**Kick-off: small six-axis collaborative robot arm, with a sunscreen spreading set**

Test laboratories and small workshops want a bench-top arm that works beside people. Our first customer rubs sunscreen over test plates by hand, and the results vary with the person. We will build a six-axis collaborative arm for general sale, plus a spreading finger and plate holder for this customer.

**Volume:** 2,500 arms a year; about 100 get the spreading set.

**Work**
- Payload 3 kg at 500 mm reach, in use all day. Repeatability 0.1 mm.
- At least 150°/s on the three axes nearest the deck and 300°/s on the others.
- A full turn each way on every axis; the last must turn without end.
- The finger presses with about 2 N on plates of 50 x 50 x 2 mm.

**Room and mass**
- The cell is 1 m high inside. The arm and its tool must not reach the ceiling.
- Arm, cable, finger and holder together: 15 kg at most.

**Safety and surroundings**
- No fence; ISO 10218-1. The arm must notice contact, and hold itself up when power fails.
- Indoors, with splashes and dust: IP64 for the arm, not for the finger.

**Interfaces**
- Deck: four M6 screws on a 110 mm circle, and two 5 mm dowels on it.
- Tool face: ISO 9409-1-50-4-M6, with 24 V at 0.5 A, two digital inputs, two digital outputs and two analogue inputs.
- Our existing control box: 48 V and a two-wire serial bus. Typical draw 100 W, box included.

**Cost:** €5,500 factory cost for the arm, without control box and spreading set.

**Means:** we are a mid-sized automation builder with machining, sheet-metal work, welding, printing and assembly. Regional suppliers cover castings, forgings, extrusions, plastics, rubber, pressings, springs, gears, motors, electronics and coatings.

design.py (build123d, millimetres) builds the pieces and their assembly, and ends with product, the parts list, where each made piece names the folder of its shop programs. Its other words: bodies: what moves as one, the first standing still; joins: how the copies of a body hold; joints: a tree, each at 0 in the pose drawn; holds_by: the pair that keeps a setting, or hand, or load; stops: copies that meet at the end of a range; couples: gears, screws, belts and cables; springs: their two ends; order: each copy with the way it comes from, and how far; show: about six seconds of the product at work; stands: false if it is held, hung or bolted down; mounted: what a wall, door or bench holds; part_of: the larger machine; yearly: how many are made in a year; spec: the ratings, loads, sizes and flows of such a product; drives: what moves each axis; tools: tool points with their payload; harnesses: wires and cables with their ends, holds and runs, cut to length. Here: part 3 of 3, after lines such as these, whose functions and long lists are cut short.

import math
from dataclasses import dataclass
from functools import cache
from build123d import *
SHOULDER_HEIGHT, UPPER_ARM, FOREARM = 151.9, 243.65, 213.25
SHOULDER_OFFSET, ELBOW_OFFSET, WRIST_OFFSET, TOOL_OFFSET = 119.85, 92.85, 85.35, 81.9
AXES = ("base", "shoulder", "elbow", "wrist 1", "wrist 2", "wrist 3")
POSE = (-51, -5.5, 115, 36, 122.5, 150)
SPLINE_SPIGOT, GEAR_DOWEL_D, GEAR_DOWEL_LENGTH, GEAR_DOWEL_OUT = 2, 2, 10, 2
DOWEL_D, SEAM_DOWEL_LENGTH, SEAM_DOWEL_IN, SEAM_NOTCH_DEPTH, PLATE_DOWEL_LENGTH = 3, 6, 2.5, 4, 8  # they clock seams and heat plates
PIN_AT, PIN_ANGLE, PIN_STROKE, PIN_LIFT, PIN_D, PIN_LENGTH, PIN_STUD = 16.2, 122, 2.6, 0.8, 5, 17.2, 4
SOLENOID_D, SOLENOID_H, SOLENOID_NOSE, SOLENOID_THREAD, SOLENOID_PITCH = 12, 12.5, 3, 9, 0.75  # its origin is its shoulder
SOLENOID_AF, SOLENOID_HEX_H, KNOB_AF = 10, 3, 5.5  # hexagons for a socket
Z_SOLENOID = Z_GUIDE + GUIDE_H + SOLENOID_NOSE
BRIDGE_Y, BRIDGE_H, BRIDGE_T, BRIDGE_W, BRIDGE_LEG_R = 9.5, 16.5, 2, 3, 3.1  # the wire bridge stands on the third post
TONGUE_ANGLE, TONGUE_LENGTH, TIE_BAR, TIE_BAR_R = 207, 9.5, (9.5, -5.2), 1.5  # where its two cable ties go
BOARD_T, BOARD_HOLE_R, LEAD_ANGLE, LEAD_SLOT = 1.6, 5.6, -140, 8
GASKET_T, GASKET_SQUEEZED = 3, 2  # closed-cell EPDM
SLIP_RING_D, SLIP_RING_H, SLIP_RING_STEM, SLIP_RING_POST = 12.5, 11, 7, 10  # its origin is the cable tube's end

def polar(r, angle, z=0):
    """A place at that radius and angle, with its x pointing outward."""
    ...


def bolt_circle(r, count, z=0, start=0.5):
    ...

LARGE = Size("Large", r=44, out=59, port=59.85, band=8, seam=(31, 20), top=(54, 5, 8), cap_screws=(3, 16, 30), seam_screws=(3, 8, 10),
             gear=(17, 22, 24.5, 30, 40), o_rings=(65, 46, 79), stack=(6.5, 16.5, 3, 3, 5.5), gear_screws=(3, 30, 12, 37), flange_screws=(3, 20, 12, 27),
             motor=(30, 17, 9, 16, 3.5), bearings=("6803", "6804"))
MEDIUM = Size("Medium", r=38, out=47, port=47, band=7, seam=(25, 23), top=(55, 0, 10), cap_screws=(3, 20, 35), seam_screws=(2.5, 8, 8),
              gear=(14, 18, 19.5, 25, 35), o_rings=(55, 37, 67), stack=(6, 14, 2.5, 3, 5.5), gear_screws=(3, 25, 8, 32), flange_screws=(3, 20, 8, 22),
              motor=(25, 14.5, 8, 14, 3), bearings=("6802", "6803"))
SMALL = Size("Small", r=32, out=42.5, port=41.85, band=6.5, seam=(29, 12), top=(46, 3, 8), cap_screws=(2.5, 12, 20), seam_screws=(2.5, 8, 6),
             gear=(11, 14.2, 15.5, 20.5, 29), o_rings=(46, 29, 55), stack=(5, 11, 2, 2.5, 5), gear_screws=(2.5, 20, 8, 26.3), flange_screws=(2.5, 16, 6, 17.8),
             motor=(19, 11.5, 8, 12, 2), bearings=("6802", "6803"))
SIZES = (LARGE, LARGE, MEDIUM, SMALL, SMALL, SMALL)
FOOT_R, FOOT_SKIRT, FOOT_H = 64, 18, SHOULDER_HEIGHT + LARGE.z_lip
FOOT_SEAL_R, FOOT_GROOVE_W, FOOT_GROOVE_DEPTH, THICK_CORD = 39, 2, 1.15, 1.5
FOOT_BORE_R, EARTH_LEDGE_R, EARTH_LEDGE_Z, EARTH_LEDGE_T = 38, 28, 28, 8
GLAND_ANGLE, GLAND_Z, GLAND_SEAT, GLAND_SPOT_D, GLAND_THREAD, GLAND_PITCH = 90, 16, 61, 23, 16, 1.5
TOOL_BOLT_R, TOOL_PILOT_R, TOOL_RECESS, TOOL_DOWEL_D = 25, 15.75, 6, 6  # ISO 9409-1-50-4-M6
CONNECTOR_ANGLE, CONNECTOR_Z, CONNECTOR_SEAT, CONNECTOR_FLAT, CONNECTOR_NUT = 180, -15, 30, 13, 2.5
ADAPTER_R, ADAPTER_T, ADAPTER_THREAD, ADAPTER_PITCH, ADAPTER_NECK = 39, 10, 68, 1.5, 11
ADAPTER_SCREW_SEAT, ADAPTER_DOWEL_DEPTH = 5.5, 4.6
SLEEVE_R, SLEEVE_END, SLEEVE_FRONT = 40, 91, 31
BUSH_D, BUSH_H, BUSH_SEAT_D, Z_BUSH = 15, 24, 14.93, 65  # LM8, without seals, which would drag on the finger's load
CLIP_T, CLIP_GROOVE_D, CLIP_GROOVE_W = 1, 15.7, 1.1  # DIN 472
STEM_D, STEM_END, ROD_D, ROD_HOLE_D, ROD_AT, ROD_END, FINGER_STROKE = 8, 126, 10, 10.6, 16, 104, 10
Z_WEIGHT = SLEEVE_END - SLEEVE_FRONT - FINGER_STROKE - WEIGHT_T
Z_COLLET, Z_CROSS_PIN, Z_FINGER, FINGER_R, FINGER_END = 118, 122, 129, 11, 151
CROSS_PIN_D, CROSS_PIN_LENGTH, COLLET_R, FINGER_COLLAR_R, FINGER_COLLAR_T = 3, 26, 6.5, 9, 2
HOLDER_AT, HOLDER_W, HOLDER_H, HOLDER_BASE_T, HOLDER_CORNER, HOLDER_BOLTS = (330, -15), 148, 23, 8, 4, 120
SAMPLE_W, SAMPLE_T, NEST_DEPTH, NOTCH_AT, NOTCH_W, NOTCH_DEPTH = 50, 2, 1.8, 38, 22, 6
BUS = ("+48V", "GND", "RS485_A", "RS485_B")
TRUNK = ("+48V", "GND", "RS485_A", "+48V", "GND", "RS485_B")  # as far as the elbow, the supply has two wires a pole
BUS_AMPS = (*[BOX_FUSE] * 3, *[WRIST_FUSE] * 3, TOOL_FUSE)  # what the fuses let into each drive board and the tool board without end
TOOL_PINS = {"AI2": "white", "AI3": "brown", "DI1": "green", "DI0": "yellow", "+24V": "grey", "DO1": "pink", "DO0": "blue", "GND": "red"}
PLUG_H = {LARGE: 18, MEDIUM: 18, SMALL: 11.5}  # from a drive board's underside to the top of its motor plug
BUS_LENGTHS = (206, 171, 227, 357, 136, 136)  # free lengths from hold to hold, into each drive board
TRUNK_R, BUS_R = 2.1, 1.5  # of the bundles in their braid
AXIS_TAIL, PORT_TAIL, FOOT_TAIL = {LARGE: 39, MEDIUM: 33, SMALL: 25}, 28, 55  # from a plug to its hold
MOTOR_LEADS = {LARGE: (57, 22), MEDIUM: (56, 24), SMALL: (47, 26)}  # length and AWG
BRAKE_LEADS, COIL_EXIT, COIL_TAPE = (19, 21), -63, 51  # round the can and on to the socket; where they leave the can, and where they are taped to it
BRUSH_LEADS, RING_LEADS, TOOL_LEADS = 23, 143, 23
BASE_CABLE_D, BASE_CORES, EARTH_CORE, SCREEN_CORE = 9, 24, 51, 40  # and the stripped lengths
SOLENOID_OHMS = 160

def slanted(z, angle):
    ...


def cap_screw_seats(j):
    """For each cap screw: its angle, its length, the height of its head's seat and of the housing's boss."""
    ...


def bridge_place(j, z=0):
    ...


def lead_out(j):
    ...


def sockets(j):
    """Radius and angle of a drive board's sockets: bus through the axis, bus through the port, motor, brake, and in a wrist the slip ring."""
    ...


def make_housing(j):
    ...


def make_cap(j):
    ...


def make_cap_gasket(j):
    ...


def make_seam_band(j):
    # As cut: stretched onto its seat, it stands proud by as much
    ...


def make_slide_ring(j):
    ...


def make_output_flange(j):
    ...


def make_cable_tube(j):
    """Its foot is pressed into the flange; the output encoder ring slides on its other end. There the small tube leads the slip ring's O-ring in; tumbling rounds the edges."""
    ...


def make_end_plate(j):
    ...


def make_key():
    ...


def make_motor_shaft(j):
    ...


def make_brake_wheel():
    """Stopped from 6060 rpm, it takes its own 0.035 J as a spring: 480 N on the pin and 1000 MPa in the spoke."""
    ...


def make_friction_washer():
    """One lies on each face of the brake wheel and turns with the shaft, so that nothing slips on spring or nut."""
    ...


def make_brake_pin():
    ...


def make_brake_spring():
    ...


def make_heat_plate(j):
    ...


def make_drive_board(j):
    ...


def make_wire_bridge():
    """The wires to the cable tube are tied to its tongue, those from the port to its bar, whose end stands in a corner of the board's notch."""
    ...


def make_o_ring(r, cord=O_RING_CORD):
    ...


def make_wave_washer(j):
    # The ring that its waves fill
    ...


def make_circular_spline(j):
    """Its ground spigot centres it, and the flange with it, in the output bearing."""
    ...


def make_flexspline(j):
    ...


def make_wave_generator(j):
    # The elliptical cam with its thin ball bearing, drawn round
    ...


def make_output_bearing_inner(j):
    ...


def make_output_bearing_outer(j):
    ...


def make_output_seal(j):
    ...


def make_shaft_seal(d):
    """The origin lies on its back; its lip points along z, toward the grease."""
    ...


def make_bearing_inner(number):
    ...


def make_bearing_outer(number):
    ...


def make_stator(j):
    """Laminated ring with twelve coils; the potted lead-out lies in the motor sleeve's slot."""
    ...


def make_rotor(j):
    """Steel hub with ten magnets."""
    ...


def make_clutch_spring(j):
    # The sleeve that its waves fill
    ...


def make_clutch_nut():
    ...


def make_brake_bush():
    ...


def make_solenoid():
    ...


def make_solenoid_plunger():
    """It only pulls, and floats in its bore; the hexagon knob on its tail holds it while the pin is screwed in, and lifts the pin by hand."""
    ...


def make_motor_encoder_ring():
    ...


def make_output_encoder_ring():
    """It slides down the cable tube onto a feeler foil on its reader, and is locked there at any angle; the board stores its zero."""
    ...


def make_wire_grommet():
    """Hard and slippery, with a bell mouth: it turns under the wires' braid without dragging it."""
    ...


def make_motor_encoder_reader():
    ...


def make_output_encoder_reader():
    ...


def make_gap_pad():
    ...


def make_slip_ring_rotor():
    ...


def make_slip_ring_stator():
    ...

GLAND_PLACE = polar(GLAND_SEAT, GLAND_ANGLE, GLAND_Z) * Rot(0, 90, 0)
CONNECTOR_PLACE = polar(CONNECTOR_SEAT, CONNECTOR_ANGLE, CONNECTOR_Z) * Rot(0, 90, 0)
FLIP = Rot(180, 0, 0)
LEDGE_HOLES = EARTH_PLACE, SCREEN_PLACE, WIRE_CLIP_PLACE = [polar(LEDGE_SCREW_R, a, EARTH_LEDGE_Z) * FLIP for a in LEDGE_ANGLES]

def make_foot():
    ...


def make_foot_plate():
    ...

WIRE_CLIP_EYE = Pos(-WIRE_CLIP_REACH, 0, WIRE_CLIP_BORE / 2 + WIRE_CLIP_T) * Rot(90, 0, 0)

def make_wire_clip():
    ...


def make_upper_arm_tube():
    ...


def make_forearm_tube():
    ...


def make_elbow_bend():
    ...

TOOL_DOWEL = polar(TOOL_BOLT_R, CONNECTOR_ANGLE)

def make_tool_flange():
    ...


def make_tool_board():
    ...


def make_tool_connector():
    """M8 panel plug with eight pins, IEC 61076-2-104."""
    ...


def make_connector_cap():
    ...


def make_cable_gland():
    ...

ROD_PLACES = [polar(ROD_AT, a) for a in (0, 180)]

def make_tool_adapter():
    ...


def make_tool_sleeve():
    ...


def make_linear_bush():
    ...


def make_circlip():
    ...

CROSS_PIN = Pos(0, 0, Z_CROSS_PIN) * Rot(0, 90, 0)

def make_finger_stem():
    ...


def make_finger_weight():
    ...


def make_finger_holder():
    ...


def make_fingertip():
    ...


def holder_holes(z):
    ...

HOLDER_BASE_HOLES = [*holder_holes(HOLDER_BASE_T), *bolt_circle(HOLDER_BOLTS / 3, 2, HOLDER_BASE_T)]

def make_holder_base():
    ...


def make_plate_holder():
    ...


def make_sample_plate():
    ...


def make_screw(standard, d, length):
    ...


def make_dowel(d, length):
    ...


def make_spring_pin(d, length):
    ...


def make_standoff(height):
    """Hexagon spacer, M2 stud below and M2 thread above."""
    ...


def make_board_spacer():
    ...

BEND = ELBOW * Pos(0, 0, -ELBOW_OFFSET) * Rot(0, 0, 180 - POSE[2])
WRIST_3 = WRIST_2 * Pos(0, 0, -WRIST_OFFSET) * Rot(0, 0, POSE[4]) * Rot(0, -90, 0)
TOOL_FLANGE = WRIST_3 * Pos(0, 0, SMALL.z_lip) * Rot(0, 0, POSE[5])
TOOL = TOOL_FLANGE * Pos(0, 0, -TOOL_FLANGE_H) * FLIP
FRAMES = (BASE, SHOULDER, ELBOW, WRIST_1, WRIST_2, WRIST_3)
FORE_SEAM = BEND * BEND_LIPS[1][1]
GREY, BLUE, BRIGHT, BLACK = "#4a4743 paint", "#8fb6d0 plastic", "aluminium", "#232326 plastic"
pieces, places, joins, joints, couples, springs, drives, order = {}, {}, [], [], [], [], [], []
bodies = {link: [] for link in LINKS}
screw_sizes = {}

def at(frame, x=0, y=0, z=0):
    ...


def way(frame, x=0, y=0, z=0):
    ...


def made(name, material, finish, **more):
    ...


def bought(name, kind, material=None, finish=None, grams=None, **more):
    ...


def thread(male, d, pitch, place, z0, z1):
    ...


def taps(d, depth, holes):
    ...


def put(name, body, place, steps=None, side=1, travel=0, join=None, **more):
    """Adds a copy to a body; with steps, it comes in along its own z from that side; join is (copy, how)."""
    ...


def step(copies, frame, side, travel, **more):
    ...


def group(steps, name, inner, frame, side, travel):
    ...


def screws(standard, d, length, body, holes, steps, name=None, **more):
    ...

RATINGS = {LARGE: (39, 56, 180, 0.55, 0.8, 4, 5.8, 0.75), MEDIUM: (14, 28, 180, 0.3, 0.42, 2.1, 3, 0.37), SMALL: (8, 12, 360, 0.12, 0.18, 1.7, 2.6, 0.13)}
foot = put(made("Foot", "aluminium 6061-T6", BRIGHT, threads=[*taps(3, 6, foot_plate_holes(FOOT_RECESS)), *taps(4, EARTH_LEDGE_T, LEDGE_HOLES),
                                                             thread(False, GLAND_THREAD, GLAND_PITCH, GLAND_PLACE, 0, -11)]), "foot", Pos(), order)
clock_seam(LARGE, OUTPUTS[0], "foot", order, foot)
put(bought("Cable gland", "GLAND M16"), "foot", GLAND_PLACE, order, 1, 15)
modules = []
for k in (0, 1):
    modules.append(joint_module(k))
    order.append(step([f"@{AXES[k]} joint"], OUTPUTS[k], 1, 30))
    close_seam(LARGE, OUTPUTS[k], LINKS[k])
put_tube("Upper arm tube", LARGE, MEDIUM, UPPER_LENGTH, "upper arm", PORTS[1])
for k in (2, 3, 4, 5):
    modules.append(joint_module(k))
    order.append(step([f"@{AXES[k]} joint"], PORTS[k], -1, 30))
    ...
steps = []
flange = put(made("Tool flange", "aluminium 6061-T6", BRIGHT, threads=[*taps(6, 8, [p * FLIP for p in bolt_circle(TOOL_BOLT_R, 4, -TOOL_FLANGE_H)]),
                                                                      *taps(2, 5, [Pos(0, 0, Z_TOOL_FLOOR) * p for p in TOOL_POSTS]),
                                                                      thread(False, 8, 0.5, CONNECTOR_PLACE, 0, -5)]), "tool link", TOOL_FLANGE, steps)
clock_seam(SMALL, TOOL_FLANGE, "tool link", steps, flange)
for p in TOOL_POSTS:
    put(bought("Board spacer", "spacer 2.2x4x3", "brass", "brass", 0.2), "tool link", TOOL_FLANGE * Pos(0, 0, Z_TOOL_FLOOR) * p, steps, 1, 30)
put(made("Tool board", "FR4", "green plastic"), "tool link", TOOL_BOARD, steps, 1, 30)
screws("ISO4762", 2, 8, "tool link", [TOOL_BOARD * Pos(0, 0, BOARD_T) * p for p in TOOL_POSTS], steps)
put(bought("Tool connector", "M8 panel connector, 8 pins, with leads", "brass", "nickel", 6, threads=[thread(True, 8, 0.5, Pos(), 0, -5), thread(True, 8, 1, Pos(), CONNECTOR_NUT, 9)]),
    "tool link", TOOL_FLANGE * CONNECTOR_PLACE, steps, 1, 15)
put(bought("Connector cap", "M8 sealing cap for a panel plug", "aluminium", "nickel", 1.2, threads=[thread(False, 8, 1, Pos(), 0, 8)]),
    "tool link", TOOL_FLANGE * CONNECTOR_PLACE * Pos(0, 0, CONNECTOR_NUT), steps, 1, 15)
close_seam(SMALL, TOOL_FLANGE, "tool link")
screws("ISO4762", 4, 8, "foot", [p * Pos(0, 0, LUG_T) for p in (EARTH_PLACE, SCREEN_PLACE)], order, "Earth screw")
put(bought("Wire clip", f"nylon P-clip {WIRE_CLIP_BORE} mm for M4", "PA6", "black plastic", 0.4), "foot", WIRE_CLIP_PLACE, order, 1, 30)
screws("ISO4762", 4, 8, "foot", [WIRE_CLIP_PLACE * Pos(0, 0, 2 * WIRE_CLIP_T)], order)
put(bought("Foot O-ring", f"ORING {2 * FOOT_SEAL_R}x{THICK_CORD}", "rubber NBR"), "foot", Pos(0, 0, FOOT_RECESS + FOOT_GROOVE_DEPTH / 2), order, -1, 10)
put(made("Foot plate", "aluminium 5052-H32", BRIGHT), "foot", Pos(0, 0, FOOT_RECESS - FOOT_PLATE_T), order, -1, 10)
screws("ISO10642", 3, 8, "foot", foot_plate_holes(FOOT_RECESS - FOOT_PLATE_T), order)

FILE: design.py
for module, j, f in zip(modules, SIZES, FRAMES):
    put(made(f"{j.name} cap gasket", "foam", "black rubber"), module["body"], f * slanted(*j.seam).location * Pos(0, 0, (GASKET_SQUEEZED - GASKET_T) / 2))
    order.append(step([bodies[module["body"]][-1]], f, 1, 40))
    put(made(f"{j.name} cap", "PP", BLUE), module["body"], f, order, **({"path": [way(f, z=21), way(f, x=-80)]} if f is WRIST_3 else {"travel": 50}))
    for angle, length, seat, _ in cap_screw_seats(j):  # their heads seal on the soft seats
        screws("ISO7045", j.cap_screws[0], length, module["body"], [f * polar(j.cap_screw_r, angle, seat)], order, finish="stainless steel")

# Spreading tool: stem, rods and weight slide freely, and their weight is the finger's load
put(bought("Tool dowel", "ISO2338 6x12"), "tool link", TOOL * TOOL_DOWEL * Pos(0, 0, -7.7), order, 1, 15)
put(made("Tool adapter", "aluminium 6061-T6", "#2b2b2f paint", threads=[thread(True, ADAPTER_THREAD, ADAPTER_PITCH, Pos(0, 0, ADAPTER_T), 3, ADAPTER_NECK)]),
    "tool link", TOOL, order, 1, 20)
screws("ISO4762", 6, 12, "tool link", [TOOL * p for p in bolt_circle(TOOL_BOLT_R, 4, ADAPTER_SCREW_SEAT)], order)
steps, slider = [], []
sleeve = put(made("Tool sleeve", "acetal (POM)", BLACK, threads=[thread(False, ADAPTER_THREAD, ADAPTER_PITCH, Pos(0, 0, ADAPTER_T), 0, 14)]), "tool link", TOOL, steps)
put(bought("Linear bush", "linear ball bush LM8 8x15x24, unsealed", "steel", "steel", 14), "tool link", TOOL * Pos(0, 0, Z_BUSH), steps, -1, 90, (sleeve, "press"))
put(bought("Circlip", f"circlip DIN 472 {BUSH_D}x{CLIP_T}", "spring steel", "blackened steel", 0.5, flexible=True), "tool link", TOOL * Pos(0, 0, Z_BUSH), steps, -1, 60)
weight = put(made("Finger weight", "stainless steel 304", "stainless steel"), "finger", TOOL * Pos(0, 0, Z_WEIGHT), slider)
stem = put(made("Finger stem", "hardened shaft steel", "chrome"), "finger", TOOL, slider, 1, 45, (weight, "glue"))
for p in ROD_PLACES:
    put(bought("Guide rod", f"ISO2338 {ROD_D}x{ROD_END - Z_WEIGHT}"), "finger", TOOL * Pos(0, 0, Z_WEIGHT) * p, slider, 1, 15, (weight, "glue"))
group(steps, "finger slide", slider, TOOL, -1, 130)
collet = put(made("Finger holder", "stainless steel 303", "stainless steel"), "finger", TOOL, steps, 1, 15)
put(bought("Cross pin", f"slotted spring pin ISO 8752 {CROSS_PIN_D}x{CROSS_PIN_LENGTH}", "spring steel", "stainless steel", 0.9),
    "finger", TOOL * CROSS_PIN * Pos(0, 0, -CROSS_PIN_LENGTH / 2), steps, 1, 25, (collet, "press"))
put(made("Fingertip", "silicone", "#dcb4aa rubber"), "finger", TOOL, steps, 1, 20, (collet, "press"))  # stretched over the bead
group(order, "spreading tool", steps, TOOL, 1, 30)

# Plate holder; the cell's deck holds its base and the foot
HOLDER = Pos(*HOLDER_AT, HOLDER_BASE_T)
holder_base = put(made("Holder base", "aluminium 5052-H32", "#3a3a3d paint", threads=taps(6, HOLDER_BASE_T, HOLDER_BASE_HOLES)), "foot", Pos(*HOLDER_AT), order, 1, 30)
holder = put(made("Plate holder", "acetal (POM)", BLACK), "foot", HOLDER, order, 1, 30)
screws("ISO10642", 6, 30, "foot", [HOLDER * p for p in holder_holes(HOLDER_H)], order, finish="stainless steel")
put(bought("Sample plate", "moulded PMMA sunscreen test plate 50x50x2", "acrylic", "#dcdcd4 plastic", 6, prop=True),
    "foot", HOLDER * Pos(0, 0, HOLDER_H - NEST_DEPTH), order, 1, 10, (holder, "rests"))

# ---------------------------------------------------------------- wiring
# Supply: 48 V and 600 W from the control box, which precharges it, dumps returned energy on the arm's side of its contactor, and in a stop
# slows the joints before it cuts the supply; the brake pins then fall in. Its slow 10 A fuse bears the 17 A that six drives can ask for some seconds.
# With the RS-485 pair it runs from board to board, through each joint's cable tube and side port, and over the slip ring of wrist 3 to the tool board.
# A fuse stands wherever the wire gets thinner: on the elbow's board for the wrists, before the slip ring, and on each board for brake and converters.
# Drive board: a clamp diode, bulk and link capacitors on the supply; 12 V for the gates and 3.3 V for each safety channel, 0.3 A each; three half bridges
# at 40 kHz, each with its shunt, feed the motor (J3), two low-side switches in series the brake solenoid (J4); both encoder readers sit on the board.
# The first channel supplies the motor's reader and the amplifiers of U and W, the second the output's reader and that of V. Each processor checks that
# the three currents sum to zero, that the two angles agree and that the other's supply holds; the second can take away the gate supply and drop the
# brake by itself. The first one's three comparators stop the bridge at an overcurrent, without software.
# Tool board: 3.3 V; two outputs, four inputs and 0.6 A at the M8 connector, at 24 V only and not also 12 V
harnesses = []


# A plug doesn't pass the cable tube: J1's housing goes on after threading, and comes off its contacts for a change of board
def socket(k, ref):
    return {"board": modules[k]["board"], "ref": ref, "fitted_in_place": ref == "J1", "keyed": "J1 and J2 are tied down too short to be swapped; the others differ in size"}


def lead(copy, place):
    """Wires that a unit comes with leave it along the place's z."""
    return {"on": copy, "by": "lead", "at": at(place), "out": way(place, z=1), "row": way(place, y=1)}


def bus_wires(k, fused=False):
    """The wires into board k, sized for the fuse ahead of them."""
    nets, power = (TRUNK, "AWG20") if k < 3 else (BUS, "AWG22" if k < 6 else "AWG26")
    amps = BUS_AMPS[k] / nets.count("GND")
    kinds = dict(zip(BUS, (f"{power} red", f"{power} black", "AWG26 white twisted pair", "AWG26 blue twisted pair")))
    return [("+48V_OUT>+48V" if fused and net == "+48V" else net, kinds[net] + " PTFE flex", amps if net in BUS[:2] else 0.05) for net in nets]


def harness(name, after, a, b, route, wires, holds=None):
    harnesses.append({"name": name, "after": after, "ends": {"a": a, "b": b}, "holds": holds or {}, "runs": [["a", *route, "b"]],
                      "wires": [[net, f"a.{n}", f"b.{n}", kind, amps] for n, (net, kind, amps) in enumerate(wires, 1)]})
    return harnesses[-1]


def bridge_frame(k):
    return FRAMES[k] * bridge_place(SIZES[k], SIZES[k].z_board + BOARD_T)


def through_axis(k):
    """The socket, the tie on the bridge's tongue, and the way over it and down the cable tube."""
    j, f, bundle_r = SIZES[k], FRAMES[k], TRUNK_R if k < 2 else BUS_R
    tongue = bridge_frame(k) * polar(0.6 * TONGUE_LENGTH, TONGUE_ANGLE, BRIDGE_H + bundle_r)
    return (socket(k, "J1"), {f"tongue {k + 1}": {"tie": modules[k]["bridge"], "at": at(tongue), "along": way(tongue, x=1)}},
            [AXIS_TAIL[j], at(tongue, -8, -5, 0.5), f"tongue {k + 1}"], [at(f, z=z) for z in (j.z_tube_top, 0, j.z_boss)])

def through_port(k):
    """The socket, the tie on the bridge's bar, and the way along it, past the board's edge and into the side port."""
    j, f, bundle_r = SIZES[k], FRAMES[k], TRUNK_R if k < 3 else BUS_R
    bar = bridge_frame(k) * Pos(*TIE_BAR) * polar(TIE_BAR_R + 0.2 + bundle_r, -80, BRIDGE_H / 2)
    return (socket(k, "J2"), {f"bar {k + 1}": {"tie": modules[k]["bridge"], "at": at(bar), "along": way(bar, z=-1)}},
            [PORT_TAIL, at(bar, -4, 0, BRIDGE_H / 2 + 3), f"bar {k + 1}"], [at(f, j.r - 5.5, 0, j.socket_r / 3)])


def wire_set(name, k, start, end, cover="braid"):
    (a, a_tie, a_tail, a_way), (b, b_tie, b_tail, b_way) = start, end
    forearm = [at(BEND, 11, 0, 11), at(FORE_SEAM)] if k == 3 else []
    between = {"via": [a_tail[-1], BUS_LENGTHS[k], *a_way, *forearm, *b_way[::-1], b_tail[-1]], "cover": cover}
    harness(name, f"@{AXES[k]} joint", a, b, [], bus_wires(k, fused=k == 3), a_tie | b_tie)["runs"] = [["a", *a_tail], between, [b_tail[-1], *b_tail[:-1], "b"]]


for k, (module, j, f) in enumerate(zip(modules, SIZES, FRAMES)):
    name, after, (length, gauge) = AXES[k].capitalize(), f"@{AXES[k]} board", MOTOR_LEADS[j]
    harness(f"{name} motor leads", after, lead(module["stator"], f * lead_out(j)), socket(k, "J3"),
            [length, *(at(f * polar(j.r - 6.5, LEAD_ANGLE, z)) for z in (j.z_plate, j.z_board + PLUG_H[j])), at(f * polar(j.stator_r + 2, LEAD_ANGLE, j.z_board + PLUG_H[j] + 5))],
            [(phase, f"AWG{gauge} {colour} silicone", RATINGS[j][5]) for phase, colour in zip("UVW", ("yellow", "red", "blue"))])
    # The solenoid's thread stops at any angle. Its leads are cut for the worst, facing away from the socket; at any other, the tape takes what is spare
    can = f * polar(PIN_AT, PIN_ANGLE, j.z_plate + Z_SOLENOID + SOLENOID_H - SOLENOID_HEX_H - 2)
    tape = can * polar(SOLENOID_D / 2 + 1.1, COIL_TAPE)
    harness(f"{name} brake leads", module["bridge"], lead(module["solenoid"], can * polar(SOLENOID_D / 2, COIL_EXIT) * Rot(0, 90, 90)), socket(k, "J4"),
            [BRAKE_LEADS[0], *(at(can * polar(SOLENOID_D / 2 + 2, a)) for a in (COIL_EXIT / 2, 0, COIL_TAPE / 2)), "tape", BRAKE_LEADS[1]],
            [(net, f"AWG28 {colour} silicone", 48 / SOLENOID_OHMS) for net, colour in (("+48V_AUX", "red"), ("BRAKE", "black"))],
            {"tape": {"by": "tape", "on": module["solenoid"], "at": at(tape), "along": way(tape, y=1)}})

# The outside cable ends in the foot, on a plug and two lugs, and can be changed there
FOOT_PLUG = {"by": "Mini-Fit 2x3", "at": at(GLAND_PLACE, z=-GLAND_SEAT), "row": [1, 0, 0], "fitted_in_place": True}
CORES = [(net, f"{size} mm2 {colour}", amps) for (net, _, amps), size, colour in zip(bus_wires(0), (0.75, 0.75, 0.25) * 2, ("red", "black", "white", "brown", "grey", "blue"))]
base = harness("Base cable", "@base joint", {"by": "strip", "at": at(GLAND_PLACE, z=-27), "along": way(GLAND_PLACE, z=-1)},
               {**FOOT_PLUG, "out": way(GLAND_PLACE, z=1), "mates": "Base wire set.a"}, [BASE_CORES], CORES,
               {"gland": {"by": "Cable gland-1", "at": at(GLAND_PLACE, z=15), "along": way(GLAND_PLACE, z=-1)}})
base["ends"]["box"] = {"by": "open", "at": at(polar(170, GLAND_ANGLE, BASE_CABLE_D / 2 + 0.5)), "out": way(GLAND_PLACE, z=-1)}
base["runs"].append(["box", 96, "gland", 42, "a"])
for n, (net, colour, place, length) in enumerate((("PE", "green-yellow", EARTH_PLACE, EARTH_CORE), ("SCREEN", "green", SCREEN_PLACE, SCREEN_CORE)), 1):
    base["ends"][net] = {"on": f"Earth screw-{n}", "by": "ring M4", "at": at(place), "out": way(place, x=-1), "row": way(place, z=1)}
    base["runs"].append(["a", length, net])
    base["wires"].append([net, f"a.{len(CORES) + n}", f"{net}.1", f"0.75 mm2 {colour}"])  # the screen's drain wire is sleeved
base["cables"] = [{"kind": "5x0.75 + twisted pair 2x0.25 screened cable", "d": BASE_CABLE_D, "from": "box", "to": "a",
                   "cores": [[net, str(n), str(n), " ".join(kind.split()[k] for k in (2, 0, 1)), *amps] for n, (net, _, _, kind, *amps) in enumerate(base["wires"], 1)]}]

# Each set is held on both sides of its joint. Between the holds its wires lie side by side in a slack braid, which takes the rubbing of the grommets and fills
# less than 40 % of their bore. A full turn on the shortest tube shears their 0.05 mm strands by 0.2 %, a quarter turn by 0.05 %: the sets wear, and are changed with the joint
CLIP_EYE = WIRE_CLIP_PLACE * WIRE_CLIP_EYE
from_foot = ({**FOOT_PLUG, "out": way(GLAND_PLACE, z=-1), "mates": "Base cable.b"},
             {"clip": {"by": "Wire clip-1", "after": "Wire clip-1", "at": at(CLIP_EYE), "along": way(CLIP_EYE, z=1)}},
             [FOOT_TAIL, at(polar(27, -120, GLAND_Z + 3)), "clip"], [at(polar(20, 135, EARTH_LEDGE_Z + 12)), [0, 0, FOOT_H - 25]])
wire_set("Base wire set", 0, from_foot, through_axis(0))
wire_set("Shoulder wire set", 1, through_port(0), through_axis(1))
wire_set("Upper arm wire set", 2, through_port(1), through_port(2), cover="twisted")
for k in (3, 4, 5):
    wire_set(f"{AXES[k - 1].capitalize()} wire set", k, through_axis(k - 1), through_port(k))
harness("Slip ring brush leads", "@slip ring", socket(5, "J5"),
        lead(modules[5]["brushes"], WRIST_3 * polar(SLIP_RING_D / 2, sockets(SMALL)["J5"][1], SMALL.z_tube_top + SLIP_RING_H - 1.5) * Rot(0, 90, 0)), [BRUSH_LEADS], bus_wires(6, fused=True))
harness("Slip ring rotor leads", "@wrist 3 joint", lead(modules[5]["rings"], TOOL_FLANGE * Pos(0, 0, SMALL.z_tube_top - SMALL.z_lip - SLIP_RING_STEM) * FLIP),
        {"board": "Tool board-1", "ref": "J1", "fitted_in_place": True},
        [RING_LEADS, *(at(TOOL_FLANGE * polar(*p)) for p in ((0, 0, -5), (9, -130, -12), (17, -80, -10), (18, -25, -9), (17, 25, -8.5)))], bus_wires(6))
harness("Tool connector leads", "Tool connector-1", {"board": "Tool board-1", "ref": "J2", "fitted_in_place": True},
        lead("Tool connector-1", TOOL_FLANGE * CONNECTOR_PLACE * Pos(0, 0, -5) * FLIP), [TOOL_LEADS, at(TOOL_FLANGE * polar(12, CONNECTOR_ANGLE, -11))],
        [(net, f"AWG28 {colour} silicone", 0.6 if net in ("+24V", "GND") else 0.1) for net, colour in TOOL_PINS.items()])


# ---------------------------------------------------------------- the work: circles, then strokes, on the sample plate
def over_plate(x, y, lift=0, twist=0):
    """Joint values that stand the tool upright, with the fingertip at x, y from the plate's centre."""
    side = SHOULDER_OFFSET - ELBOW_OFFSET + WRIST_OFFSET
    x, y = HOLDER_AT[0] + x, HOLDER_AT[1] + y
    span = math.hypot(x, y)
    ahead = math.sqrt(span ** 2 - side ** 2) - WRIST_OFFSET
    high = HOLDER_BASE_T + HOLDER_H - NEST_DEPTH + SAMPLE_T + 0.2 + FINGER_STROKE / 2 + FINGER_END + TOOL_OFFSET + lift - SHOULDER_HEIGHT
    elbow = math.acos((ahead ** 2 + high ** 2 - UPPER_ARM ** 2 - FOREARM ** 2) / (2 * UPPER_ARM * FOREARM))
    lean = math.atan2(ahead, high) - math.atan2(FOREARM * math.sin(elbow), UPPER_ARM + FOREARM * math.cos(elbow))
    angles = (math.atan2(y, x) - math.acos(side / span), -lean, elbow, math.pi * 1.5 - lean - elbow, math.pi / 2)
    return {**{axis: round(math.degrees(a) - q, 2) for axis, a, q in zip(AXES, angles, POSE)}, "wrist 3": twist, "finger": min(FINGER_STROKE, FINGER_STROKE / 2 + lift)}


show = [{"move": over_plate(0, 0, 70), "seconds": 1.5}, {"move": over_plate(14, 0), "seconds": 0.7},
        *({"move": over_plate(*at(polar(14, a))[:2]), "seconds": 0.1, "steady": True} for a in range(45, 721, 45)),
        {"move": over_plate(-16, -16, twist=90), "seconds": 0.5},
        *({"move": over_plate(x, y, twist=90), "seconds": 0.3} for x, y in ((-8, 16), (0, -16), (8, 16), (16, -16))),
        {"move": over_plate(0, 0, 70, 90), "seconds": 0.5}, {"move": over_plate(-130, -150, 60, 180), "seconds": 1},
        {"move": dict.fromkeys((*AXES, "finger"), 0), "seconds": 1.5}]


def copies(name, shape=None):
    shape = shape or make_screw(*screw_sizes[name])
    return [place * shape for place in places[name]]


if __name__ == "__main__":
    assembly = Compound(children=[
        *copies("Foot", make_foot()),  # Foot
        *copies("Cable gland", make_cable_gland()),  # Cable gland
        *copies("Large housing", make_housing(LARGE)),  # Large housing
        *copies("Large motor stator", make_stator(LARGE)),  # Large motor stator
        *copies("Large motor shaft", make_motor_shaft(LARGE)),  # Large motor shaft
        *copies("Key", make_key()),  # Key
        *copies("Large wave generator", make_wave_generator(LARGE)),  # Large wave generator
        *copies("Bearing 6803 inner ring", make_bearing_inner("6803")),  # Bearing 6803 inner ring
        *copies("Bearing 6803 outer ring", make_bearing_outer("6803")),  # Bearing 6803 outer ring
        *copies("Bearing 6804 inner ring", make_bearing_inner("6804")),  # Bearing 6804 inner ring
        *copies("Bearing 6804 outer ring", make_bearing_outer("6804")),  # Bearing 6804 outer ring
        *copies("Large gear end plate", make_end_plate(LARGE)),  # Large gear end plate
        *copies("Gear dowel", make_dowel(GEAR_DOWEL_D, GEAR_DOWEL_LENGTH)),  # Gear dowel
        *copies("Shaft seal 20", make_shaft_seal(20)),  # Shaft seal 20
        *copies("Shaft seal 17", make_shaft_seal(17)),  # Shaft seal 17
        *copies("Shaft seal 15", make_shaft_seal(15)),  # Shaft seal 15
        *copies("Large brim O-ring", make_o_ring(LARGE.o_ring_r["brim"])),  # Large brim O-ring
        *copies("Large motor rotor", make_rotor(LARGE)),  # Large motor rotor
        *copies("Large flexspline", make_flexspline(LARGE)),  # Large flexspline
        *copies("Large output bearing inner ring", make_output_bearing_inner(LARGE)),  # Large output bearing inner ring
        *copies("Large output bearing outer ring", make_output_bearing_outer(LARGE)),  # Large output bearing outer ring
        *copies("Large output seal", make_output_seal(LARGE)),  # Large output seal
        *copies("Large circular spline", make_circular_spline(LARGE)),  # Large circular spline
        *copies("Large flange O-ring", make_o_ring(LARGE.o_ring_r["flange"])),  # Large flange O-ring
        *copies("Large output flange", make_output_flange(LARGE)),  # Large output flange
        *copies("Large cable tube", make_cable_tube(LARGE)),  # Large cable tube
        *copies("Wave washer 26", make_wave_washer(LARGE)),  # Wave washer 26
        *copies("Wire grommet", make_wire_grommet()),  # Wire grommet
        *copies("Large slide ring", make_slide_ring(LARGE)),  # Large slide ring
        *copies("Large clutch spring", make_clutch_spring(LARGE)),  # Large clutch spring
        *copies("Brake wheel", make_brake_wheel()),  # Brake wheel
        *copies("Friction washer", make_friction_washer()),  # Friction washer
        *copies("Clutch nut", make_clutch_nut()),  # Clutch nut
        *copies("Plate dowel", make_dowel(DOWEL_D, PLATE_DOWEL_LENGTH)),  # Plate dowel
        *copies("Seam dowel", make_dowel(DOWEL_D, SEAM_DOWEL_LENGTH)),  # Seam dowel
        *copies("Motor encoder ring", make_motor_encoder_ring()),  # Motor encoder ring
        *copies("Large heat plate", make_heat_plate(LARGE)),  # Large heat plate
        *copies("Bearing 6700 inner ring", make_bearing_inner("6700")),  # Bearing 6700 inner ring
        *copies("Bearing 6700 outer ring", make_bearing_outer("6700")),  # Bearing 6700 outer ring
        *copies("Brake bush", make_brake_bush()),  # Brake bush
        *copies("Brake solenoid", make_solenoid()),  # Brake solenoid
        *copies("Solenoid plunger", make_solenoid_plunger()),  # Solenoid plunger
        *copies("Brake spring", make_brake_spring()),  # Brake spring
        *copies("Brake pin", make_brake_pin()),  # Brake pin
        *copies("Gap pad", make_gap_pad()),  # Gap pad
        *copies("Large drive board", make_drive_board(LARGE)),  # Large drive board
        *copies("Motor encoder reader", make_motor_encoder_reader()),  # Motor encoder reader
        *copies("Output encoder reader", make_output_encoder_reader()),  # Output encoder reader
        *copies("Output encoder ring", make_output_encoder_ring()),  # Output encoder ring
        *copies("Wire bridge", make_wire_bridge()),  # Wire bridge
        *copies("Large seam O-ring", make_o_ring(LARGE.o_ring_r["seam"])),  # Large seam O-ring
        *copies("Large seam band", make_seam_band(LARGE)),  # Large seam band
        *copies("Upper arm tube", make_upper_arm_tube()),  # Upper arm tube
        *copies("Medium housing", make_housing(MEDIUM)),  # Medium housing
        *copies("Medium motor stator", make_stator(MEDIUM)),  # Medium motor stator
        *copies("Medium motor shaft", make_motor_shaft(MEDIUM)),  # Medium motor shaft
        *copies("Medium wave generator", make_wave_generator(MEDIUM)),  # Medium wave generator
        *copies("Bearing 6802 inner ring", make_bearing_inner("6802")),  # Bearing 6802 inner ring
        *copies("Bearing 6802 outer ring", make_bearing_outer("6802")),  # Bearing 6802 outer ring
        *copies("Medium gear end plate", make_end_plate(MEDIUM)),  # Medium gear end plate
        *copies("Medium brim O-ring", make_o_ring(MEDIUM.o_ring_r["brim"])),  # Medium brim O-ring
        *copies("Medium motor rotor", make_rotor(MEDIUM)),  # Medium motor rotor
        *copies("Medium flexspline", make_flexspline(MEDIUM)),  # Medium flexspline
        *copies("Medium output bearing inner ring", make_output_bearing_inner(MEDIUM)),  # Medium output bearing inner ring
        *copies("Medium output bearing outer ring", make_output_bearing_outer(MEDIUM)),  # Medium output bearing outer ring
        *copies("Medium output seal", make_output_seal(MEDIUM)),  # Medium output seal
        *copies("Medium circular spline", make_circular_spline(MEDIUM)),  # Medium circular spline
        *copies("Medium flange O-ring", make_o_ring(MEDIUM.o_ring_r["flange"])),  # Medium flange O-ring
        *copies("Medium output flange", make_output_flange(MEDIUM)),  # Medium output flange
        *copies("Medium cable tube", make_cable_tube(MEDIUM)),  # Medium cable tube
        *copies("Wave washer 24", make_wave_washer(MEDIUM)),  # Wave washer 24
        *copies("Medium slide ring", make_slide_ring(MEDIUM)),  # Medium slide ring
        *copies("Medium clutch spring", make_clutch_spring(MEDIUM)),  # Medium clutch spring
        *copies("Medium heat plate", make_heat_plate(MEDIUM)),  # Medium heat plate
        *copies("Medium drive board", make_drive_board(MEDIUM)),  # Medium drive board
        *copies("Medium seam O-ring", make_o_ring(MEDIUM.o_ring_r["seam"])),  # Medium seam O-ring
        *copies("Medium seam band", make_seam_band(MEDIUM)),  # Medium seam band
        *copies("Elbow bend", make_elbow_bend()),  # Elbow bend
        *copies("Forearm tube", make_forearm_tube()),  # Forearm tube
        *copies("Small seam O-ring", make_o_ring(SMALL.o_ring_r["seam"])),  # Small seam O-ring
        *copies("Small seam band", make_seam_band(SMALL)),  # Small seam band
        *copies("Small housing", make_housing(SMALL)),  # Small housing
        *copies("Small motor stator", make_stator(SMALL)),  # Small motor stator
        *copies("Small motor shaft", make_motor_shaft(SMALL)),  # Small motor shaft
        *copies("Small wave generator", make_wave_generator(SMALL)),  # Small wave generator
        *copies("Small gear end plate", make_end_plate(SMALL)),  # Small gear end plate
        *copies("Small brim O-ring", make_o_ring(SMALL.o_ring_r["brim"])),  # Small brim O-ring
        *copies("Small motor rotor", make_rotor(SMALL)),  # Small motor rotor
        *copies("Small flexspline", make_flexspline(SMALL)),  # Small flexspline
        *copies("Small output bearing inner ring", make_output_bearing_inner(SMALL)),  # Small output bearing inner ring
        *copies("Small output bearing outer ring", make_output_bearing_outer(SMALL)),  # Small output bearing outer ring
        *copies("Small output seal", make_output_seal(SMALL)),  # Small output seal
        *copies("Small circular spline", make_circular_spline(SMALL)),  # Small circular spline
        *copies("Small flange O-ring", make_o_ring(SMALL.o_ring_r["flange"])),  # Small flange O-ring
        *copies("Small output flange", make_output_flange(SMALL)),  # Small output flange
        *copies("Small cable tube", make_cable_tube(SMALL)),  # Small cable tube
        *copies("Small slide ring", make_slide_ring(SMALL)),  # Small slide ring
        *copies("Small clutch spring", make_clutch_spring(SMALL)),  # Small clutch spring
        *copies("Small heat plate", make_heat_plate(SMALL)),  # Small heat plate
        *copies("Small drive board", make_drive_board(SMALL)),  # Small drive board
        *copies("Slip ring post", make_standoff(SLIP_RING_POST)),  # Slip ring post
        *copies("Slip ring stator", make_slip_ring_stator()),  # Slip ring stator
        *copies("Slip ring rotor", make_slip_ring_rotor()),  # Slip ring rotor
        *copies("Slip ring O-ring", make_o_ring(3.5, THICK_CORD)),  # Slip ring O-ring
        *copies("Tool flange", make_tool_flange()),  # Tool flange
        *copies("Board spacer", make_board_spacer()),  # Board spacer
        *copies("Tool board", make_tool_board()),  # Tool board
        *copies("Tool connector", make_tool_connector()),  # Tool connector
        *copies("Connector cap", make_connector_cap()),  # Connector cap
        *copies("Wire clip", make_wire_clip()),  # Wire clip
        *copies("Foot O-ring", make_o_ring(FOOT_SEAL_R + THICK_CORD / 2, THICK_CORD)),  # Foot O-ring
        *copies("Foot plate", make_foot_plate()),  # Foot plate
        *copies("Large cap gasket", make_cap_gasket(LARGE)),  # Large cap gasket
        *copies("Large cap", make_cap(LARGE)),  # Large cap
        *copies("Medium cap gasket", make_cap_gasket(MEDIUM)),  # Medium cap gasket
        *copies("Medium cap", make_cap(MEDIUM)),  # Medium cap
        *copies("Small cap gasket", make_cap_gasket(SMALL)),  # Small cap gasket
        *copies("Small cap", make_cap(SMALL)),  # Small cap
        *copies("Tool dowel", make_dowel(TOOL_DOWEL_D, 12)),  # Tool dowel
        *copies("Tool adapter", make_tool_adapter()),  # Tool adapter
        *copies("Tool sleeve", make_tool_sleeve()),  # Tool sleeve
        *copies("Linear bush", make_linear_bush()),  # Linear bush
        *copies("Circlip", make_circlip()),  # Circlip
        *copies("Finger weight", make_finger_weight()),  # Finger weight
        *copies("Finger stem", make_finger_stem()),  # Finger stem
        *copies("Guide rod", make_dowel(ROD_D, ROD_END - Z_WEIGHT)),  # Guide rod
        *copies("Finger holder", make_finger_holder()),  # Finger holder
        *copies("Cross pin", make_spring_pin(CROSS_PIN_D, CROSS_PIN_LENGTH)),  # Cross pin
        *copies("Fingertip", make_fingertip()),  # Fingertip
        *copies("Holder base", make_holder_base()),  # Holder base
        *copies("Plate holder", make_plate_holder()),  # Plate holder
        *copies("Sample plate", make_sample_plate()),  # Sample plate
        *copies("Socket screw M3x30"),  # Socket screw M3x30
        *copies("Socket screw M3x20"),  # Socket screw M3x20
        *copies("Button screw M2.5x8"),  # Button screw M2.5x8
        *copies("Socket screw M2x6"),  # Socket screw M2x6
        *copies("Set screw M2.5x4"),  # Set screw M2.5x4
        *copies("Countersunk screw M3x8"),  # Countersunk screw M3x8
        *copies("Socket screw M3x25"),  # Socket screw M3x25
        *copies("Countersunk screw M2.5x8"),  # Countersunk screw M2.5x8
        *copies("Socket screw M2.5x20"),  # Socket screw M2.5x20
        *copies("Socket screw M2.5x16"),  # Socket screw M2.5x16
        *copies("Socket screw M2x8"),  # Socket screw M2x8
        *copies("Earth screw"),  # Earth screw
        *copies("Socket screw M4x8"),  # Socket screw M4x8
        *copies("Pan screw M3x16"),  # Pan screw M3x16
        *copies("Pan screw M3x30"),  # Pan screw M3x30
        *copies("Pan screw M3x20"),  # Pan screw M3x20
        *copies("Pan screw M3x35"),  # Pan screw M3x35
        *copies("Pan screw M2.5x12"),  # Pan screw M2.5x12
        *copies("Pan screw M2.5x20"),  # Pan screw M2.5x20
        *copies("Socket screw M6x12"),  # Socket screw M6x12
        *copies("Countersunk screw M6x30"),  # Countersunk screw M6x30
    ])

product = {
    "name": "Six-axis collaborative robot arm with sunscreen spreading finger",
    "yearly": 2500,  # arms; far fewer of them get this tool and holder
    "pieces": pieces, "bodies": bodies, "joins": joins,
    "joints": [*joints, {"name": "finger", "type": "slide", "on": "tool link", "moves": "finger", "at": at(TOOL, z=SLEEVE_END), "axis": way(TOOL, z=1),
                         "range": [0, FINGER_STROKE], "holds_by": "load"}],
    "stops": [{"joint": "finger", "at": 0, "between": [stem, "Tool adapter-1"]}, {"joint": "finger", "at": FINGER_STROKE, "between": [weight, sleeve]}],
    "couples": couples, "springs": springs, "drives": drives, "harnesses": harnesses, "order": order, "show": show,
    "tools": [{"on": "Tool flange-1", "at": at(TOOL), "payload_kg": 3}],
    "stands": False, "mounted": [foot, holder_base], "part_of": "sunscreen spreading cell",
    # The watts include the control box, and the sealing is the arm's, not the tool's
    "spec": {"grams": 12900, "volts": 48, "watts": 100, "ip": 64, "mates": [["Tool flange-1", "PCD 50"], [foot, "PCD 110"]],
             "loads": [{"on": "Tool flange-1", "newtons": 30, "way": [0, 0, -1], "at": at(TOOL)},
                       *({"joint": drive["joint"], "newton_metres": drive["peak"]} for drive in drives)]},
}
